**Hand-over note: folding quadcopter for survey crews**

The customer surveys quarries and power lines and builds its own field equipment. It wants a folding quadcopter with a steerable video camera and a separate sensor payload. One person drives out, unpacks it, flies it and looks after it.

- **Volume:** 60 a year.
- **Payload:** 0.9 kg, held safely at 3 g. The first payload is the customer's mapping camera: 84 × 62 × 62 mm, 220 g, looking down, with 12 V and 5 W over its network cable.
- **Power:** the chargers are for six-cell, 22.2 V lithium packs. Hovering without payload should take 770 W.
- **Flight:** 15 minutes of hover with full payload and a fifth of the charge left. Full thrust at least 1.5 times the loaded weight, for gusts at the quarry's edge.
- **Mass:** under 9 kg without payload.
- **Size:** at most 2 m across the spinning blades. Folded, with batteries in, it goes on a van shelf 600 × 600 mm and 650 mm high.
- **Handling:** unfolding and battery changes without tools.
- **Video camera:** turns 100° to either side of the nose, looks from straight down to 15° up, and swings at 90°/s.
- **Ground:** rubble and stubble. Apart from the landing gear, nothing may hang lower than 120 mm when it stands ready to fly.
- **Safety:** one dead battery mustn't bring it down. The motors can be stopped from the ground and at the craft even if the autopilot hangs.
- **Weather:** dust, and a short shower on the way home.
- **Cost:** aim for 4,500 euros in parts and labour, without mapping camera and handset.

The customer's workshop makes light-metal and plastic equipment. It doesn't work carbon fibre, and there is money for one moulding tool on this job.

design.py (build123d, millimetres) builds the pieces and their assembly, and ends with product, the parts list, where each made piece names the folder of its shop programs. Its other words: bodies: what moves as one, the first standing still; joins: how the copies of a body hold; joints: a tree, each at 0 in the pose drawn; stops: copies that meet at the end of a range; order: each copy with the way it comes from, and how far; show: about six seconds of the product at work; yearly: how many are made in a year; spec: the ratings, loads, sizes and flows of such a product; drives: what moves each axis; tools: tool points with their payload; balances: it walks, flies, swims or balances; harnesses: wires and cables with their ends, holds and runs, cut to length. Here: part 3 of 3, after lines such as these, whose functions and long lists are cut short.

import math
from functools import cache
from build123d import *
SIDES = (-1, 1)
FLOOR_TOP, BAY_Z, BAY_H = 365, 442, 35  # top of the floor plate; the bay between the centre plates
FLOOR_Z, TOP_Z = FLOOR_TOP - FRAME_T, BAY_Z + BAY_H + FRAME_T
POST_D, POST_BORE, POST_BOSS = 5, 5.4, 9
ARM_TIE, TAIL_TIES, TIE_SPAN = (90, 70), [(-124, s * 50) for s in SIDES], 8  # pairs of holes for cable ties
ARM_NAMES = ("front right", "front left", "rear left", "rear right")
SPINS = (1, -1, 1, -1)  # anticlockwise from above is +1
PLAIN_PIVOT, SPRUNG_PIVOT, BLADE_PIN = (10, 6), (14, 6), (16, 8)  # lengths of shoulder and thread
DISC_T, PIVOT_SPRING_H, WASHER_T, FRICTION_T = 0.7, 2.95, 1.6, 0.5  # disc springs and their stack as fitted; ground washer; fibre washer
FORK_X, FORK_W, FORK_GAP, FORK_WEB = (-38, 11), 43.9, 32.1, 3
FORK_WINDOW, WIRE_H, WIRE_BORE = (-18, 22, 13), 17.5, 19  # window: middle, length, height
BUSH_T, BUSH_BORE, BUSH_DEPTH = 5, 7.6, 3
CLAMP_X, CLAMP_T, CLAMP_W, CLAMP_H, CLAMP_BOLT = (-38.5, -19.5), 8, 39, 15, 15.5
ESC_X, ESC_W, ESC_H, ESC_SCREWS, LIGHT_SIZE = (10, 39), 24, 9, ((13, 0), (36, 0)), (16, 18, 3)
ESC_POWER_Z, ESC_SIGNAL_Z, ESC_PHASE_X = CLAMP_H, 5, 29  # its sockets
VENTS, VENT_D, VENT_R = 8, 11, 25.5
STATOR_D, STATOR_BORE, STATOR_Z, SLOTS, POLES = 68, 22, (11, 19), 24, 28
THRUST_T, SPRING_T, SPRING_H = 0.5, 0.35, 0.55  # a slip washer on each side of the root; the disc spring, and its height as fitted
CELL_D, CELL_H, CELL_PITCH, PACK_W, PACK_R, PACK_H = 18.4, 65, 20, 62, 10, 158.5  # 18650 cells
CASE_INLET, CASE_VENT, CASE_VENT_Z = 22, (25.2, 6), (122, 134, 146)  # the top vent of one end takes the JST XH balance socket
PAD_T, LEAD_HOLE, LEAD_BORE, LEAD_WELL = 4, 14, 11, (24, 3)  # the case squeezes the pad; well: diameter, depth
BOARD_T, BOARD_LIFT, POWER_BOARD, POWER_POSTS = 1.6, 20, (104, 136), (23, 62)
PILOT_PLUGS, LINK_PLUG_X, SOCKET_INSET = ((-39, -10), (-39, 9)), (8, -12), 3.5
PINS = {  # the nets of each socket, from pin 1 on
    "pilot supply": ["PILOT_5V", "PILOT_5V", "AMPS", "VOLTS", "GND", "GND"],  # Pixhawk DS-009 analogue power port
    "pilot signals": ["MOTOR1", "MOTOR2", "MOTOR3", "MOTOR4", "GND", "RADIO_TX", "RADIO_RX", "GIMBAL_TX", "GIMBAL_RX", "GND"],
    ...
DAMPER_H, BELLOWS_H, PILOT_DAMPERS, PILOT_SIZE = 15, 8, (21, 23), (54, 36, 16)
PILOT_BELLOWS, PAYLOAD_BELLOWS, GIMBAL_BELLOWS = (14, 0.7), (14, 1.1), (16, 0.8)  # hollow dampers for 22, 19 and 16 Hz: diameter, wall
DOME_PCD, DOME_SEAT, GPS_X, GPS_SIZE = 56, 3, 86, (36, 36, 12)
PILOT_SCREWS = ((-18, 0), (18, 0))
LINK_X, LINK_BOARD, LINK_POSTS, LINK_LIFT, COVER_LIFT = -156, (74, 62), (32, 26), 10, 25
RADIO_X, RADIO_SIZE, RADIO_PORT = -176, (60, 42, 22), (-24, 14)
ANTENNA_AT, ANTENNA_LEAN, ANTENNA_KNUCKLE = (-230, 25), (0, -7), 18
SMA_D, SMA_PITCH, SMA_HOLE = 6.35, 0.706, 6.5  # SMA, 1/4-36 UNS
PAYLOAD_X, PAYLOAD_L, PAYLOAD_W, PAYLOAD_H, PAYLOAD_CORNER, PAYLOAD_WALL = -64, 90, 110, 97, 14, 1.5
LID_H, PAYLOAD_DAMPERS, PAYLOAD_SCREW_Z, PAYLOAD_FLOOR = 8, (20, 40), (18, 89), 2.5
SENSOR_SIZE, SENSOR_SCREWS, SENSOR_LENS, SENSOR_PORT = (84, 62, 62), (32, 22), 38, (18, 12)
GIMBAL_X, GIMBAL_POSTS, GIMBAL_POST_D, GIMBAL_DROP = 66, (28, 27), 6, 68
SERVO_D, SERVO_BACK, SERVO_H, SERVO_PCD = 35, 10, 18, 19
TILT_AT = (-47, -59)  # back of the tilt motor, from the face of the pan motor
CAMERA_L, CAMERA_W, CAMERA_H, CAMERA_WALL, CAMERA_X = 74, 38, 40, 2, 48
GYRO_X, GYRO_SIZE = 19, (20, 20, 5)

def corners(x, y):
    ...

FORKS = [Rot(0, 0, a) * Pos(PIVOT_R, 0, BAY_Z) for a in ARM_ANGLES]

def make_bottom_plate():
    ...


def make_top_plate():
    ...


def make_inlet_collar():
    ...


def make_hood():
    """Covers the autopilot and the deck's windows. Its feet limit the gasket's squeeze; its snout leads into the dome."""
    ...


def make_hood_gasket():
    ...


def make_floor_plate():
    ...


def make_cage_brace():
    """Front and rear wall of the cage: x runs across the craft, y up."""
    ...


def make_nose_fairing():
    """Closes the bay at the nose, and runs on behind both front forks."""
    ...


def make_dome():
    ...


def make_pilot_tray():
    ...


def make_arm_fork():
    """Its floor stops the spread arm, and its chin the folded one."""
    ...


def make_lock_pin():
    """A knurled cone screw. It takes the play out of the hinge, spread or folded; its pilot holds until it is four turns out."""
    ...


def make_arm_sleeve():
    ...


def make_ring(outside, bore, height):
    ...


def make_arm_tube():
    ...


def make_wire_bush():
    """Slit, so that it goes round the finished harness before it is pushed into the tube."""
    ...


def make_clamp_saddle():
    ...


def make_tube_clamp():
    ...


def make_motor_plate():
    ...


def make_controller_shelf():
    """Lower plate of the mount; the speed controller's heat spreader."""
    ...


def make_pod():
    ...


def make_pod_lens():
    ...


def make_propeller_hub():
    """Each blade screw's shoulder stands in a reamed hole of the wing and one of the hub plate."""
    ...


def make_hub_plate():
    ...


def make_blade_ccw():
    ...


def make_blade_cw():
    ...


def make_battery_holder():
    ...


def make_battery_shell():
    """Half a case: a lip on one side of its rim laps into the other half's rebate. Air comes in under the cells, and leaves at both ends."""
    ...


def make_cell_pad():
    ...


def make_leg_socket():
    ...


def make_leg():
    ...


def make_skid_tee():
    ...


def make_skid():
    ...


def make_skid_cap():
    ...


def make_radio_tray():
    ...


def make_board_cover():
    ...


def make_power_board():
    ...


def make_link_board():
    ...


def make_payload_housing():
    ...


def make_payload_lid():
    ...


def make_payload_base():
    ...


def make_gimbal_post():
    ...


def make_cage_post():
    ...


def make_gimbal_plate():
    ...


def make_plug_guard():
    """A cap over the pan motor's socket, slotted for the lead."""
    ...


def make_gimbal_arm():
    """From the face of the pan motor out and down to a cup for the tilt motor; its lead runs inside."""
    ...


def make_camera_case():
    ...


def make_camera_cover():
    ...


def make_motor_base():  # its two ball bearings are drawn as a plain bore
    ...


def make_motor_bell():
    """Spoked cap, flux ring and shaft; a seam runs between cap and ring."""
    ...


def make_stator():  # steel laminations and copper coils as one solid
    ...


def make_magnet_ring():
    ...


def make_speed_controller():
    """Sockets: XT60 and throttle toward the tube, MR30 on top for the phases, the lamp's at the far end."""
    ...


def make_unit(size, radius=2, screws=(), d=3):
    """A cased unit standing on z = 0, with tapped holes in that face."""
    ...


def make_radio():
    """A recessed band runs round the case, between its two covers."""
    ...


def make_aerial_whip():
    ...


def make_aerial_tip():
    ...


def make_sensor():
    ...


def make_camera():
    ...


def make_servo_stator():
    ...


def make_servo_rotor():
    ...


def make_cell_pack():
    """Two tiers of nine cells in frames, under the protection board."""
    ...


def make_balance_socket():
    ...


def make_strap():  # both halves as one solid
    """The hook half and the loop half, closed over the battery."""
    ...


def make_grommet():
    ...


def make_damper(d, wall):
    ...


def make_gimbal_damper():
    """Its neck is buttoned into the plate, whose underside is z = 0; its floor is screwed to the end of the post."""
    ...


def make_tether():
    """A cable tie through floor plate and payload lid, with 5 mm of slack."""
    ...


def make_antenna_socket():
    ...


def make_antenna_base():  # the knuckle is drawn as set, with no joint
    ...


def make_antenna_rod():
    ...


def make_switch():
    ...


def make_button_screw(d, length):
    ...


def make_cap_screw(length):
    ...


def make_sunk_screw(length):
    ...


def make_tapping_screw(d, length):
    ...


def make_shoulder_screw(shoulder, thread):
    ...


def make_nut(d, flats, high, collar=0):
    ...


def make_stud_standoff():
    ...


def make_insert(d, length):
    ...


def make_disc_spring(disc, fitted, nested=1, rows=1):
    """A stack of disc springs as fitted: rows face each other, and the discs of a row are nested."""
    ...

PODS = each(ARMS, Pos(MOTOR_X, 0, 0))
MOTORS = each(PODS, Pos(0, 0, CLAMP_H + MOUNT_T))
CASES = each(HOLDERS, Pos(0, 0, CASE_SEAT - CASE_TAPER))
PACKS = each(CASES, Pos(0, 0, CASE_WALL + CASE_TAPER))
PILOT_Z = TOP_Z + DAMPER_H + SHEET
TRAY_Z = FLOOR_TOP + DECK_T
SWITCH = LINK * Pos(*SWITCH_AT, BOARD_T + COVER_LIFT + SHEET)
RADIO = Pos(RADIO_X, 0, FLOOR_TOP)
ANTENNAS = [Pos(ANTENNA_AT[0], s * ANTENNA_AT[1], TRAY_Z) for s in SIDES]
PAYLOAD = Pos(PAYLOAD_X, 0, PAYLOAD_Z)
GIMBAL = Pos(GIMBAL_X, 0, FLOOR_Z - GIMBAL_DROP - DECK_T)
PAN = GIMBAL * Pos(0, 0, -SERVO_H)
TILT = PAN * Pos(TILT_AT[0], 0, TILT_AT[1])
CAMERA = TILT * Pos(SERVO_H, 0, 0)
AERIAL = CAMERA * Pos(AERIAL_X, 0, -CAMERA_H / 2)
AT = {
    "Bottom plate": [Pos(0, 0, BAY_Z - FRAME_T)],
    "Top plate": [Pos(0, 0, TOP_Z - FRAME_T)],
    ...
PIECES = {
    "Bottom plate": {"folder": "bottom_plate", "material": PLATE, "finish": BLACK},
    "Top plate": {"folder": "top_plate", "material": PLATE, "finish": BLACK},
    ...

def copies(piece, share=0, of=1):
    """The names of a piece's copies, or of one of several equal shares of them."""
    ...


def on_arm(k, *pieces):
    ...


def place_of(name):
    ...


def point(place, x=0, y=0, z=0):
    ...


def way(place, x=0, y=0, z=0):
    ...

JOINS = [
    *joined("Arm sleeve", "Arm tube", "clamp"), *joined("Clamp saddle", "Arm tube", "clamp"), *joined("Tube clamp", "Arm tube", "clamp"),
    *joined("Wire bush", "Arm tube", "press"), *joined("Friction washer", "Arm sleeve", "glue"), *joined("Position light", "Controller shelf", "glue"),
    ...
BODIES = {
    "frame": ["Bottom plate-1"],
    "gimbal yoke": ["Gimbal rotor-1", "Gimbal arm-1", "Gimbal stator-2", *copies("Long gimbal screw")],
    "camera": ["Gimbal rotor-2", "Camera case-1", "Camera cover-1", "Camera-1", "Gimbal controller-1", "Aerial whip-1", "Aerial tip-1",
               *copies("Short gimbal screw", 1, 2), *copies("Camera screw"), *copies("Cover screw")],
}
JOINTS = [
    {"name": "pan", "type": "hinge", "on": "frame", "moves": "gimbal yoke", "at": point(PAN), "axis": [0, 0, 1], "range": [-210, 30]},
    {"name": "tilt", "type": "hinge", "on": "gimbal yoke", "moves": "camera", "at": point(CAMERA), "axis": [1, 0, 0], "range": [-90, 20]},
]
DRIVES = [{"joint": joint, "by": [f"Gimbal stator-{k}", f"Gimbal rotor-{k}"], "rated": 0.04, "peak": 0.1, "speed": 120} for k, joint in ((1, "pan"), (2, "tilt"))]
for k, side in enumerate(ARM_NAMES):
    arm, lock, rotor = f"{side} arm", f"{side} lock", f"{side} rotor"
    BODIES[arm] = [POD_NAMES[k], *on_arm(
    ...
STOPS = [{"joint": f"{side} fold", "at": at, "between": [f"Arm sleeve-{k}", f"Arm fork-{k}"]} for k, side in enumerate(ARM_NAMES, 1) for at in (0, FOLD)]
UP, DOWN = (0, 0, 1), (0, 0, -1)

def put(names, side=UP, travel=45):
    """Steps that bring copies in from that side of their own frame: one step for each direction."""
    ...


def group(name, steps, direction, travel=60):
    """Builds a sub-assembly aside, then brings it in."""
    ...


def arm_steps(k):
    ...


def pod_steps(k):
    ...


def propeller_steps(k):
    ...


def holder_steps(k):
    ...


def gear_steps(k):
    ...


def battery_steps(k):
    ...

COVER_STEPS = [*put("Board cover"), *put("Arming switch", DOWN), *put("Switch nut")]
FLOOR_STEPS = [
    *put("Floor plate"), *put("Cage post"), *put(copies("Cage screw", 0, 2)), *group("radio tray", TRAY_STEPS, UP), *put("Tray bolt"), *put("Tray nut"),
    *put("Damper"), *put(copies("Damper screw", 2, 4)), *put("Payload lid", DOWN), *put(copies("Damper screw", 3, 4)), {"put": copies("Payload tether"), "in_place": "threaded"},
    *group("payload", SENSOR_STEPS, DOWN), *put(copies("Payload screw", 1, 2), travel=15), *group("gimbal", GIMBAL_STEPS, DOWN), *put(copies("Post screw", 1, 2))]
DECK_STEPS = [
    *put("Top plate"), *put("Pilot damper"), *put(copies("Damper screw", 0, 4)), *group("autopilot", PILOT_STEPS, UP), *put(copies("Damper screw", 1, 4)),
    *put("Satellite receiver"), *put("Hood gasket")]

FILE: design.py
ORDER = [
    *put("Bottom plate"), *put("Arm fork"), *holder_steps(0), *holder_steps(1), *put("Bay standoff"), *put("Bottom screw"), *put("Nose fairing"),
    *put("Board post"), *put("Board post screw"), *put("Power board"), *put("Board screw"),
    *group("floor", FLOOR_STEPS, DOWN), *put(copies("Cage screw", 1, 2)), {"put": copies("Plug guard"), "path": [[0, 0, 2], [60, 0, 0]]}, *gear_steps(0), *gear_steps(1),
    *[{"put": [brace], "path": [[2 * s, 0, 0], [0, 360, 0]]} for brace, s in zip(copies("Cage brace"), (1, -1))], *put("Brace screw", travel=15),
    *[step for k in range(4) for step in arm_steps(k)],
    *group("switch", COVER_STEPS, UP, 20), *put(copies("Link screw", 1, 2), travel=15),
    *group("deck", DECK_STEPS, UP), *put("Top screw"), *put("Inlet collar"), *put("Hood"), *put("Hood screw"), *put("Dome"), *put("Dome screw"),
    *[{"put": [f"Antenna base-{k}", f"Antenna rod-{k}"], "from": list(DOWN), "travel": 20} for k in (1, 2)],
    *[step for k in range(4) for step in pod_steps(k) + propeller_steps(k)],
    *battery_steps(0), *battery_steps(1),
]

# ---- Wiring
# Supply rails
#   22.2 V motor bus: two 6S 9 Ah 90 A packs, each by its own XT90 and its own soft-starting ideal-diode switch, so neither feeds the other.
#     36 A in hover; 88 A at most, at the controllers' limits, so that one pack can carry it.
#   Avionics feed: from each pack by a 4 A fuse and a pair of diodes, ahead of those switches.
#   5 V from the power board, behind its own fuse: flight controller, and through it the satellite receiver.
#   12 V, 3 A, from the power board, behind its own fuse, in three branches fused at 1 A: radio, payload (over the link board), gimbal and camera.
# Drives and sensors
#   Each rotor: a 40 A sensorless controller in its pod, set to 22 A, behind a 30 A fuse and the arm harness; three phase leads.
#     The ideal-diode switches pass no current back to the packs, so the controllers feed none into the bus: a rotor slows by its own drag.
#   Each position light: from its controller's fused lamp outlet.
#   Pan and tilt: driver and encoder in each motor, on one serial line that goes through their slip rings to the stabiliser's gyros and the camera.
#   Arming switch and the radio's stop output: either grounds RUN, which cuts the motor bus without the flight controller; a broken lead doesn't.
#   Cell voltages and thermistor: to the charger, by the balance socket of each battery.

COLOURS = ("red", "green", "white", "yellow", "blue", "orange", "violet", "grey", "brown", "black")


def socket(copy, by, at, out, row, place=Pos(), **more):
    return {"on": copy, "by": by, "at": point(place, *at), "out": way(place, *out), "row": way(place, *row), **more}


def on_board(ref, board="Power board-1"):
    return {"board": board, "ref": ref}


def loom(name, after, first, second, nets, amps, runs, holds=None):
    """Fine wires, pin to pin, from end a to end b."""
    wires = [[net, f"a.{k}", f"b.{k}", f"AWG28 silicone {'black' if net == 'GND' else COLOURS[k - 1]}", amps if net == "GND" or net.endswith("V") else 0.02]
             for k, net in enumerate(nets, 1)]
    return {"name": name, "after": after, "ends": {"a": first, "b": second}, "holds": holds or {}, "runs": runs, "wires": wires}


FORE, AFT, LEFT = (1, 0, 0), (-1, 0, 0), (0, 1, 0)


def arm_harnesses(k):
    """The arm's harness is dropped through the bare tube; its plugs pass sleeve and fork."""
    (i, j), side, esc, pod = corners(1, 1)[k], ARM_NAMES[k], f"Speed controller-{k + 1}", PODS[k]
    clamped, hinged = on_arm(k, "Clamp bolt")[0], f"Lock pin-{k + 1}"
    bushes = {hold: {"by": name, "at": point(place_of(name), z=BUSH_T / 2), "along": way(pod, x=1), "after": name} for hold, name in zip(("root", "tip"), on_arm(k, "Wire bush"))}

    def on_esc(by, x, z, out, **more):
        return socket(esc, by, (x, 0, z), out, LEFT, place_of(esc), **more)

    return [
        {"name": f"Arm, {side}", "after": f"Arm tube-{k + 1}",
         "ends": {"power": {**on_board(f"J{k + 3}"), "after": hinged}, "signal": {**on_board(f"J{k + 7}"), "after": hinged},
                  "supply": on_esc("XT60", ESC_X[0], ESC_POWER_Z, AFT, after=clamped), "throttle": on_esc("JST GH 3", ESC_X[0], ESC_SIGNAL_Z, AFT, after=clamped)},
         "holds": {"tie": {"tie": "Bottom plate-1", "at": [i * ARM_TIE[0], j * ARM_TIE[1], BAY_Z + 4], "along": [0, j, 0], "after": hinged}, **bushes},
         "runs": [["power", 49, "tie"], ["signal", 52, "tie"], {"via": ["tie", 126, point(FORKS[k], FORK_X[0], 0, WIRE_H), "root", 312, "tip"], "cover": "red braid"},
                  ["tip", 16.6, "supply"], ["tip", 32, point(pod, -6, 0, ESC_SIGNAL_Z - CLAMP_H), "throttle"]],
         "wires": [[f"MOTOR{k + 1}", "signal.1", "throttle.1", "AWG28 silicone white", 0.02], [f"ARM{k + 1}", "power.2", "supply.2", "AWG14 silicone red", 16],
                   ["GND", "power.1", "supply.1", "AWG14 silicone black", 16], [f"RETURN{k + 1}", "signal.3", "throttle.3", "AWG28 silicone black", 0.02]]},
        {"name": f"Phases, {side}", "after": clamped,
         "ends": {"motor": socket(f"Stator-{k + 1}", "lead", (VENT_R, 0, STATOR_Z[0] - 3), DOWN, LEFT, MOTORS[k], pitch=3), "esc": on_esc("MR30", ESC_PHASE_X, ESC_H, UP)},
         "runs": [{"via": ["motor", 23, "esc"], "cover": "sleeve"}],
         "wires": [[f"{phase}{k + 1}", f"motor.{n}", f"esc.{n}", "AWG16 silicone black", 14] for n, phase in enumerate("UVW", 1)]},
        loom(f"Light, {side}", f"Position light-{k + 1}", on_esc("JST GH 2", ESC_X[1], ESC_SIGNAL_Z, FORE),
             socket(f"Position light-{k + 1}", "lead", (LIGHT_SIZE[0] / 2, 0, 2), FORE, LEFT, AT["Position light"][k], pitch=2),
             [f"LAMP{k + 1}", "GND"], 0.02, [["a", 25, point(pod, ESC_X[1] + 8, 0, -CLAMP_H), "b"]]),
    ]


def battery_leads(k, length, loop):
    pack, outlet = f"Cell pack-{k + 1}", f"Balance socket-{k + 1}"
    return [
        {"name": f"Battery lead {k + 1}",
         "ends": {"pack": socket(pack, "lead", (0, 0, PACK_H - LEAD_WELL[1]), UP, LEFT, PACKS[k], pitch=5.4),
                  "plug": {**on_board(f"J{k + 1}"), "fitted_in_place": True, "keyed": "either pack may take either socket"}},
         "holds": {"grommet": {"by": f"Lead grommet-{k + 1}", "at": point(AT["Lead grommet"][k]), "along": list(UP)}},
         "runs": [["pack", 7.6, "grommet", length, *loop, "plug"]],
         "wires": [["GND", "pack.1", "plug.1", "AWG10 silicone black", 36], [f"BAT{k + 1}", "pack.2", "plug.2", "AWG10 silicone red", 36]]},
        loom(f"Balance lead {k + 1}", outlet, socket(pack, "lead", (PACK_W / 2 - 2, 0, CASE_VENT_Z[-1] + 4), FORE, LEFT, CASES[k], pitch=1.2),
             socket(outlet, "lead", (-7, 0, 0), AFT, LEFT, place_of(outlet), pitch=2.5),
             [f"PACK{k + 1}_{tap}" for tap in (*range(7), "NTC1", "NTC2")], 0.02, [["a", 29, "b"]])]


def pilot_socket(pins, x, y, out):
    return socket("Flight controller-1", f"JST GH {pins}", (x, y, PILOT_Z + PILOT_SIZE[2] / 2), out, (out[1], -out[0], 0))


def gyro_socket(x, y):
    return socket("Gimbal controller-1", "JST GH 4", (x, y, GYRO_SIZE[2]), UP, LEFT, AT["Gimbal controller"][0], keyed="its two sockets are in parallel")


def antenna_feed(k):
    s, x = SIDES[k], RADIO_X + RADIO_PORT[0]
    return {"name": f"Antenna feed {k + 1}", "after": "Antenna nut-1",
            "ends": {"radio": socket("Radio-1", "SMA", (x, s * RADIO_PORT[1], FLOOR_TOP), UP, LEFT),
                     "socket": socket(f"Antenna socket-{k + 1}", "lead", (0, 0, 8), UP, LEFT, ANTENNAS[k])},
            "runs": [["radio", 60, [(x + ANTENNA_AT[0]) / 2, s * 20, TRAY_Z + 29], "socket"]],
            "cables": [{"kind": "RG178 coax", "d": 1.8, "from": "radio", "to": "socket"}]}


PILOT_END = PILOT_SIZE[0] / 2
HARNESSES = [
    *[harness for k in range(4) for harness in arm_harnesses(k)],
    *battery_leads(0, 135, [[-2, -120, 552], [-8, -92, 564], [-12, -60, 540]]),
    *battery_leads(1, 140, [[2, 120, 552], [0, 92, 566], [-8, 60, 542]]),
    loom("Pilot supply", "Top screw-1", on_board("J14"), pilot_socket(6, -PILOT_END, PILOT_PLUGS[0][1], AFT), PINS["pilot supply"], 0.6, [["a", 50, [-46, -10, 490], "b"]]),
    loom("Pilot signals", "Top screw-1", on_board("J15"), pilot_socket(10, -PILOT_END, 7, AFT), PINS["pilot signals"], 0.05, [["a", 50, [-46, 8, 490], "b"]]),
    loom("Satellite receiver", "Satellite receiver-1", pilot_socket(6, PILOT_END, 0, FORE),
         socket("Satellite receiver-1", "JST GH 6", (GPS_X - GPS_SIZE[0] / 2, 0, TOP_Z + 6), AFT, LEFT), PINS["satellite"], 0.1, [["a", 44, [48, 0, TOP_Z + 8], "b"]]),
    loom("Arming switch", "@switch", on_board("J16"), socket("Arming switch-1", "lead", (0, 6, -9), LEFT, FORE, SWITCH, pitch=2), ["RUN", "GND"], 0.02,
         [{"via": ["a", 90, [-95, 30, 452], "tie", 110, [-160, 58, 430], [-176, 45, 398], "b"], "cover": "green sleeve"}],
         {"tie": {"tie": "Bottom plate-1", "at": [*TAIL_TIES[1], BAY_Z + 1.6], "along": list(AFT)}}),
    loom("Radio", "@floor", on_board("J12"), socket("Radio-1", "JST GH 5", (-RADIO_SIZE[0] / 2, -12, -13), AFT, LEFT, RADIO), PINS["radio"], 0.5,
         [["a", 130, [-85, 0, 455], [-105, -15, 435], [-124, -38, 412], "tie"], {"via": ["tie", 165, [-126, -38, 360], [-145, -30, 333], [-205, -15, 329], "b"], "cover": "brown sleeve"}],
         {"tie": {"tie": "Cover post-1", "at": [LINK_X + LINK_POSTS[0], -LINK_POSTS[1] - 5, 391], "along": list(DOWN)}}),
    loom("Link supply", "@floor", on_board("J13"), on_board("J2", "Link board-1"), PINS["link"], 0.45,
         [{"via": ["a", 90, [-95, -30, 452], "tie", 115, [-150, -72, 430], [-150, -55, 390], "b"], "cover": "sleeve"}],
         {"tie": {"tie": "Bottom plate-1", "at": [*TAIL_TIES[0], BAY_Z + 1.6], "along": list(AFT)}}),
    loom("Radio Ethernet", "@floor", on_board("J3", "Link board-1"), socket("Radio-1", "JST GH 4", (8, RADIO_SIZE[1] / 2, -12), LEFT, FORE, RADIO), PINS["ethernet"], 0.02,
         [{"via": ["a", 55, [-168, 48, 366], "b"], "cover": "twisted"}]),
    antenna_feed(0), antenna_feed(1),
    {"name": "Payload cable",
     "ends": {"a": on_board("J1", "Link board-1"), "b": socket("Mapping sensor-1", "RJ45", (-SENSOR_SIZE[0] / 2, *SENSOR_PORT), AFT, LEFT, PAYLOAD)},
     "holds": {"tie": {"tie": "Antenna rod-2", "at": point(AT["Antenna rod"][1], 0, -9, -50), "along": way(AT["Antenna rod"][1], z=-1)}},
     "runs": [["a", 145, [-250, 0, 392], [-270, 0, 376], [-252, 6, 348], [-230, 14, 322], "tie", 135, [-208, 16, 242], [-172, 17, 230], "b"]],
     "cables": [{"kind": "yellow Cat6 patch cable", "d": 5, "from": "a", "to": "b", "amps": 0.45}]},
    loom("Gimbal", "@floor", on_board("J11"), socket("Gimbal stator-1", "JST GH 4", (0, 0, 0), UP, LEFT, GIMBAL), PINS["gimbal"], 0.7,
         [{"via": ["a", 150, [63, 0, 445], [50, -4, FLOOR_Z], "tie", 60, "b"], "cover": "sleeve"}],
         {"tie": {"tie": "Gimbal post-4", "at": point(GIMBAL, 3.4 - GIMBAL_POSTS[0], 3.4 - GIMBAL_POSTS[1], 42), "along": list(DOWN)}}),
    loom("Tilt motor", "Long gimbal screw-5", socket("Gimbal rotor-1", "JST GH 4", (-SERVO_D / 2, 0, 4), AFT, LEFT, PAN),
         socket("Gimbal stator-2", "lead", (SERVO_BACK / 2, 0, SERVO_D / 2), UP, LEFT, TILT, pitch=1.2), PINS["gimbal"], 0.45, [["a", 66, point(PAN, TILT_AT[0] + 5, 0, -8), "b"]]),
    loom("Stabiliser", "Gimbal controller-1", socket("Gimbal rotor-2", "lead", (0, 0, 0), FORE, LEFT, CAMERA, pitch=1.2), gyro_socket(-4, 4), PINS["gimbal"], 0.25, [["a", 21, "b"]]),
    loom("Camera", "Camera screw-1", gyro_socket(1, -6), socket("Camera-1", "JST GH 4", (CAMERA_X - 14, 2, 7), AFT, UP, CAMERA), PINS["gimbal"], 0.2, [["a", 18, "b"]]),
    {"name": "Video aerial", "after": "Aerial tip-1",
     "ends": {"a": socket("Camera-1", "U.FL", (CAMERA_X - 10.5, 7, -2), LEFT, UP, CAMERA, exit=list(AFT)),
              "b": socket("Aerial whip-1", "lead", (0, 0, CAMERA_WALL), UP, LEFT, AERIAL)},
     "runs": [["a", 29, "b"]], "cables": [{"kind": "coax", "d": 1.4, "from": "a", "to": "b"}]},
]


if __name__ == "__main__":
    assembly = Compound(children=[
        *[at * make_bottom_plate() for at in AT["Bottom plate"]],  # Bottom plate
        *[at * make_top_plate() for at in AT["Top plate"]],  # Top plate
        *[at * make_floor_plate() for at in AT["Floor plate"]],  # Floor plate
        *[at * make_cage_brace() for at in AT["Cage brace"]],  # Cage brace
        *[at * make_cage_post() for at in AT["Cage post"]],  # Cage post
        *[at * make_button_screw(3, 8) for at in AT["Cage screw"]],  # Cage screw
        *[at * make_nose_fairing() for at in AT["Nose fairing"]],  # Nose fairing
        *[at * make_ring(POST_D, 3, BAY_H) for at in AT["Bay standoff"]],  # Bay standoff
        *[at * make_button_screw(3, 8) for at in AT["Bottom screw"]],  # Bottom screw
        *[at * make_button_screw(3, 8) for at in AT["Top screw"]],  # Top screw
        *[at * make_insert(3, 4) for at in AT["Brace insert"]],  # Brace insert
        *[at * make_button_screw(3, 6) for at in AT["Brace screw"]],  # Brace screw
        *[at * make_arm_fork() for at in AT["Arm fork"]],  # Arm fork
        *[at * make_arm_sleeve() for at in AT["Arm sleeve"]],  # Arm sleeve
        *[at * make_ring(15, 6.2, FRICTION_T) for at in AT["Friction washer"]],  # Friction washer
        *[at * make_shoulder_screw(*PLAIN_PIVOT) for at in AT["Pivot screw"]],  # Pivot screw
        *[at * make_disc_spring(DISC_T, PIVOT_SPRING_H, 2, 2) for at in AT["Pivot spring"]],  # Pivot spring
        *[at * make_ring(14, 6.1, WASHER_T) for at in AT["Pivot washer"]],  # Pivot washer
        *[at * make_shoulder_screw(*SPRUNG_PIVOT) for at in AT["Sprung pivot screw"]],  # Sprung pivot screw
        *[at * make_lock_pin() for at in AT["Lock pin"]],  # Lock pin
        *[at * make_cap_screw(12) for at in AT["Pinch screw"]],  # Pinch screw
        *[at * make_button_screw(3, 5) for at in AT["Key screw"]],  # Key screw
        *[at * make_arm_tube() for at in AT["Arm tube"]],  # Arm tube
        *[at * make_wire_bush() for at in AT["Wire bush"]],  # Wire bush
        *[at * make_clamp_saddle() for at in AT["Clamp saddle"]],  # Clamp saddle
        *[at * make_tube_clamp() for at in AT["Tube clamp"]],  # Tube clamp
        *[at * make_motor_plate() for at in AT["Motor plate"]],  # Motor plate
        *[at * make_controller_shelf() for at in AT["Controller shelf"]],  # Controller shelf
        *[at * make_sunk_screw(8) for at in AT["Saddle screw"]],  # Saddle screw
        *[at * make_cap_screw(25) for at in AT["Clamp bolt"]],  # Clamp bolt
        *[at * make_speed_controller() for at in AT["Speed controller"]],  # Speed controller
        *[at * make_button_screw(2.5, 6) for at in AT["Controller screw"]],  # Controller screw
        *[at * make_unit(LIGHT_SIZE) for at in AT["Position light"]],  # Position light
        *[at * make_pod() for at in AT["Red pod"]],  # Red pod
        *[at * make_pod() for at in AT["Blue pod"]],  # Blue pod
        *[at * make_pod_lens() for at in AT["Pod lens"]],  # Pod lens
        *[at * make_button_screw(2.5, 6) for at in AT["Pod screw"]],  # Pod screw
        *[at * make_motor_base() for at in AT["Motor base"]],  # Motor base
        *[at * make_stator() for at in AT["Stator"]],  # Stator
        *[at * make_button_screw(3, 8) for at in AT["Motor screw"]],  # Motor screw
        *[at * make_motor_bell() for at in AT["Motor bell"]],  # Motor bell
        *[at * make_magnet_ring() for at in AT["Magnet ring"]],  # Magnet ring
        *[at * make_propeller_hub() for at in AT["Propeller hub"]],  # Propeller hub
        *[at * make_hub_plate() for at in AT["Hub plate"]],  # Hub plate
        *[at * make_button_screw(3, 25) for at in AT["Hub screw"]],  # Hub screw
        *[at * make_blade_ccw() for at in AT["Blade CCW"]],  # Blade CCW
        *[at * make_blade_cw() for at in AT["Blade CW"]],  # Blade CW
        *[at * make_ring(15, 6.2, THRUST_T) for at in AT["Blade washer"]],  # Blade washer
        *[at * make_ring(15, 6.1, THRUST_T) for at in AT["Spring seat"]],  # Spring seat
        *[at * make_disc_spring(SPRING_T, SPRING_H) for at in AT["Disc spring"]],  # Disc spring
        *[at * make_shoulder_screw(*BLADE_PIN) for at in AT["Blade screw"]],  # Blade screw
        *[at * make_nut(5, 8, 4.7, 1.5) for at in AT["Blade nut"]],  # Blade nut
        *[at * make_battery_holder() for at in AT["Battery holder"]],  # Battery holder
        *[at * make_battery_shell() for at in AT["Battery shell"]],  # Battery shell
        *[at * make_cell_pack() for at in AT["Cell pack"]],  # Cell pack
        *[at * make_cell_pad() for at in AT["Cell pad"]],  # Cell pad
        *[at * make_balance_socket() for at in AT["Balance socket"]],  # Balance socket
        *[at * make_grommet() for at in AT["Lead grommet"]],  # Lead grommet
        *[at * make_strap() for at in AT["Battery strap"]],  # Battery strap
        *[at * make_leg_socket() for at in AT["Leg socket"]],  # Leg socket
        *[at * make_insert(4, 6) for at in AT["Socket insert"]],  # Socket insert
        *[at * make_button_screw(4, 10) for at in AT["Socket screw"]],  # Socket screw
        *[at * make_leg() for at in AT["Leg"]],  # Leg
        *[at * make_skid_tee() for at in AT["Skid tee"]],  # Skid tee
        *[at * make_button_screw(3, 30) for at in AT["Leg bolt"]],  # Leg bolt
        *[at * make_nut(3, 5.5, 2.4, 1.6) for at in AT["Leg nut"]],  # Leg nut
        *[at * make_skid() for at in AT["Skid"]],  # Skid
        *[at * make_skid_cap() for at in AT["Front cap"]],  # Front cap
        *[at * make_skid_cap() for at in AT["Rear cap"]],  # Rear cap
        *[at * make_power_board() for at in AT["Power board"]],  # Power board
        *[at * make_nut(3, 5.5, BOARD_LIFT) for at in AT["Board post"]],  # Board post
        *[at * make_button_screw(3, 10) for at in AT["Board post screw"]],  # Board post screw
        *[at * make_button_screw(3, 8) for at in AT["Board screw"]],  # Board screw

        *[at * make_damper(*PAYLOAD_BELLOWS) for at in AT["Damper"]],  # Damper
        *[at * make_damper(*PILOT_BELLOWS) for at in AT["Pilot damper"]],  # Pilot damper
        *[at * make_button_screw(3, 6) for at in AT["Damper screw"]],  # Damper screw
        *[at * make_pilot_tray() for at in AT["Pilot tray"]],  # Pilot tray
        *[at * make_unit(PILOT_SIZE, 3, PILOT_SCREWS) for at in AT["Flight controller"]],  # Flight controller
        *[at * make_button_screw(3, 8) for at in AT["Pilot screw"]],  # Pilot screw
        *[at * make_unit(GPS_SIZE, 6) for at in AT["Satellite receiver"]],  # Satellite receiver
        *[at * make_dome() for at in AT["Dome"]],  # Dome
        *[at * make_button_screw(3, 6) for at in AT["Dome screw"]],  # Dome screw
        *[at * make_hood() for at in AT["Hood"]],  # Hood
        *[at * make_hood_gasket() for at in AT["Hood gasket"]],  # Hood gasket
        *[at * make_button_screw(3, 6) for at in AT["Hood screw"]],  # Hood screw
        *[at * make_inlet_collar() for at in AT["Inlet collar"]],  # Inlet collar
        *[at * make_switch() for at in AT["Arming switch"]],  # Arming switch
        *[at * make_nut(8, 11, 2) for at in AT["Switch nut"]],  # Switch nut
        *[at * make_radio_tray() for at in AT["Radio tray"]],  # Radio tray
        *[at * make_button_screw(3, 10) for at in AT["Tray bolt"]],  # Tray bolt
        *[at * make_nut(3, 5.5, 2.4, 1.6) for at in AT["Tray nut"]],  # Tray nut
        *[at * make_radio() for at in AT["Radio"]],  # Radio
        *[at * make_button_screw(3, 8) for at in AT["Radio screw"]],  # Radio screw
        *[at * make_link_board() for at in AT["Link board"]],  # Link board
        *[at * make_nut(3, 5.5, LINK_LIFT) for at in AT["Link post"]],  # Link post
        *[at * make_stud_standoff() for at in AT["Cover post"]],  # Cover post
        *[at * make_board_cover() for at in AT["Board cover"]],  # Board cover
        *[at * make_button_screw(3, 8) for at in AT["Link screw"]],  # Link screw
        *[at * make_antenna_socket() for at in AT["Antenna socket"]],  # Antenna socket
        *[at * make_nut(SMA_D, 8, 2) for at in AT["Antenna nut"]],  # Antenna nut
        *[at * make_antenna_base() for at in AT["Antenna base"]],  # Antenna base
        *[at * make_antenna_rod() for at in AT["Antenna rod"]],  # Antenna rod
        *[at * make_payload_housing() for at in AT["Payload housing"]],  # Payload housing
        *[at * make_payload_base() for at in AT["Payload base"]],  # Payload base
        *[at * make_payload_lid() for at in AT["Payload lid"]],  # Payload lid
        *[at * make_tether() for at in AT["Payload tether"]],  # Payload tether
        *[at * make_tapping_screw(2.9, 9.5) for at in AT["Payload screw"]],  # Payload screw
        *[at * make_sensor() for at in AT["Mapping sensor"]],  # Mapping sensor
        *[at * make_button_screw(3, 8) for at in AT["Sensor screw"]],  # Sensor screw
        *[at * make_gimbal_post() for at in AT["Gimbal post"]],  # Gimbal post
        *[at * make_gimbal_plate() for at in AT["Gimbal plate"]],  # Gimbal plate
        *[at * make_gimbal_damper() for at in AT["Gimbal damper"]],  # Gimbal damper
        *[at * make_ring(12, 3.2, 1) for at in AT["Post washer"]],  # Post washer
        *[at * make_button_screw(3, 8) for at in AT["Post screw"]],  # Post screw
        *[at * make_plug_guard() for at in AT["Plug guard"]],  # Plug guard
        *[at * make_servo_stator() for at in AT["Gimbal stator"]],  # Gimbal stator
        *[at * make_servo_rotor() for at in AT["Gimbal rotor"]],  # Gimbal rotor
        *[at * make_gimbal_arm() for at in AT["Gimbal arm"]],  # Gimbal arm
        *[at * make_button_screw(2.5, 6) for at in AT["Short gimbal screw"]],  # Short gimbal screw
        *[at * make_button_screw(2.5, 8) for at in AT["Long gimbal screw"]],  # Long gimbal screw
        *[at * make_camera_case() for at in AT["Camera case"]],  # Camera case
        *[at * make_camera_cover() for at in AT["Camera cover"]],  # Camera cover
        *[at * make_camera() for at in AT["Camera"]],  # Camera
        *[at * make_unit(GYRO_SIZE) for at in AT["Gimbal controller"]],  # Gimbal controller
        *[at * make_aerial_whip() for at in AT["Aerial whip"]],  # Aerial whip
        *[at * make_aerial_tip() for at in AT["Aerial tip"]],  # Aerial tip
        *[at * make_button_screw(2.5, 8) for at in AT["Camera screw"]],  # Camera screw
        *[at * make_tapping_screw(2.2, 9.5) for at in AT["Cover screw"]],  # Cover screw
    ])

product = {
    "name": "Folding quadcopter with camera gimbal and sensor payload",
    "yearly": 60,
    "pieces": PIECES,
    "bodies": BODIES,
    "joins": JOINS,
    "joints": JOINTS,
    "stops": STOPS,
    "drives": DRIVES,
    "tools": [{"on": "Payload lid-1", "at": point(PAYLOAD, z=PAYLOAD_H / 2), "payload_kg": 0.9}],
    "balances": True,
    "harnesses": HARNESSES,
    "order": ORDER,
    "show": [
        {"move": {**{f"{side} rotor": spin * 360 * turns for side, spin in zip(ARM_NAMES, SPINS)}, "pan": pan, "tilt": tilt}, "seconds": 1.5, "steady": True}
        for turns, pan, tilt in ((2, -90, 0), (6, -90, -80), (10, -180, -30), (14, 0, 0))],
    "spec": {"grams": 7000, "volts": 22.2, "watts": 770,
             "loads": [{"on": "Motor plate-1", "newtons": 38, "way": way(MOTORS[0], z=1), "at": point(MOTORS[0], y=10)},  # what the rotor could give without the current limit
                       {"on": "Payload base-1", "newtons": 27, "way": list(DOWN), "at": point(PAYLOAD, *SENSOR_SCREWS, PAYLOAD_FLOOR)}]},  # rated payload at 3 g
}
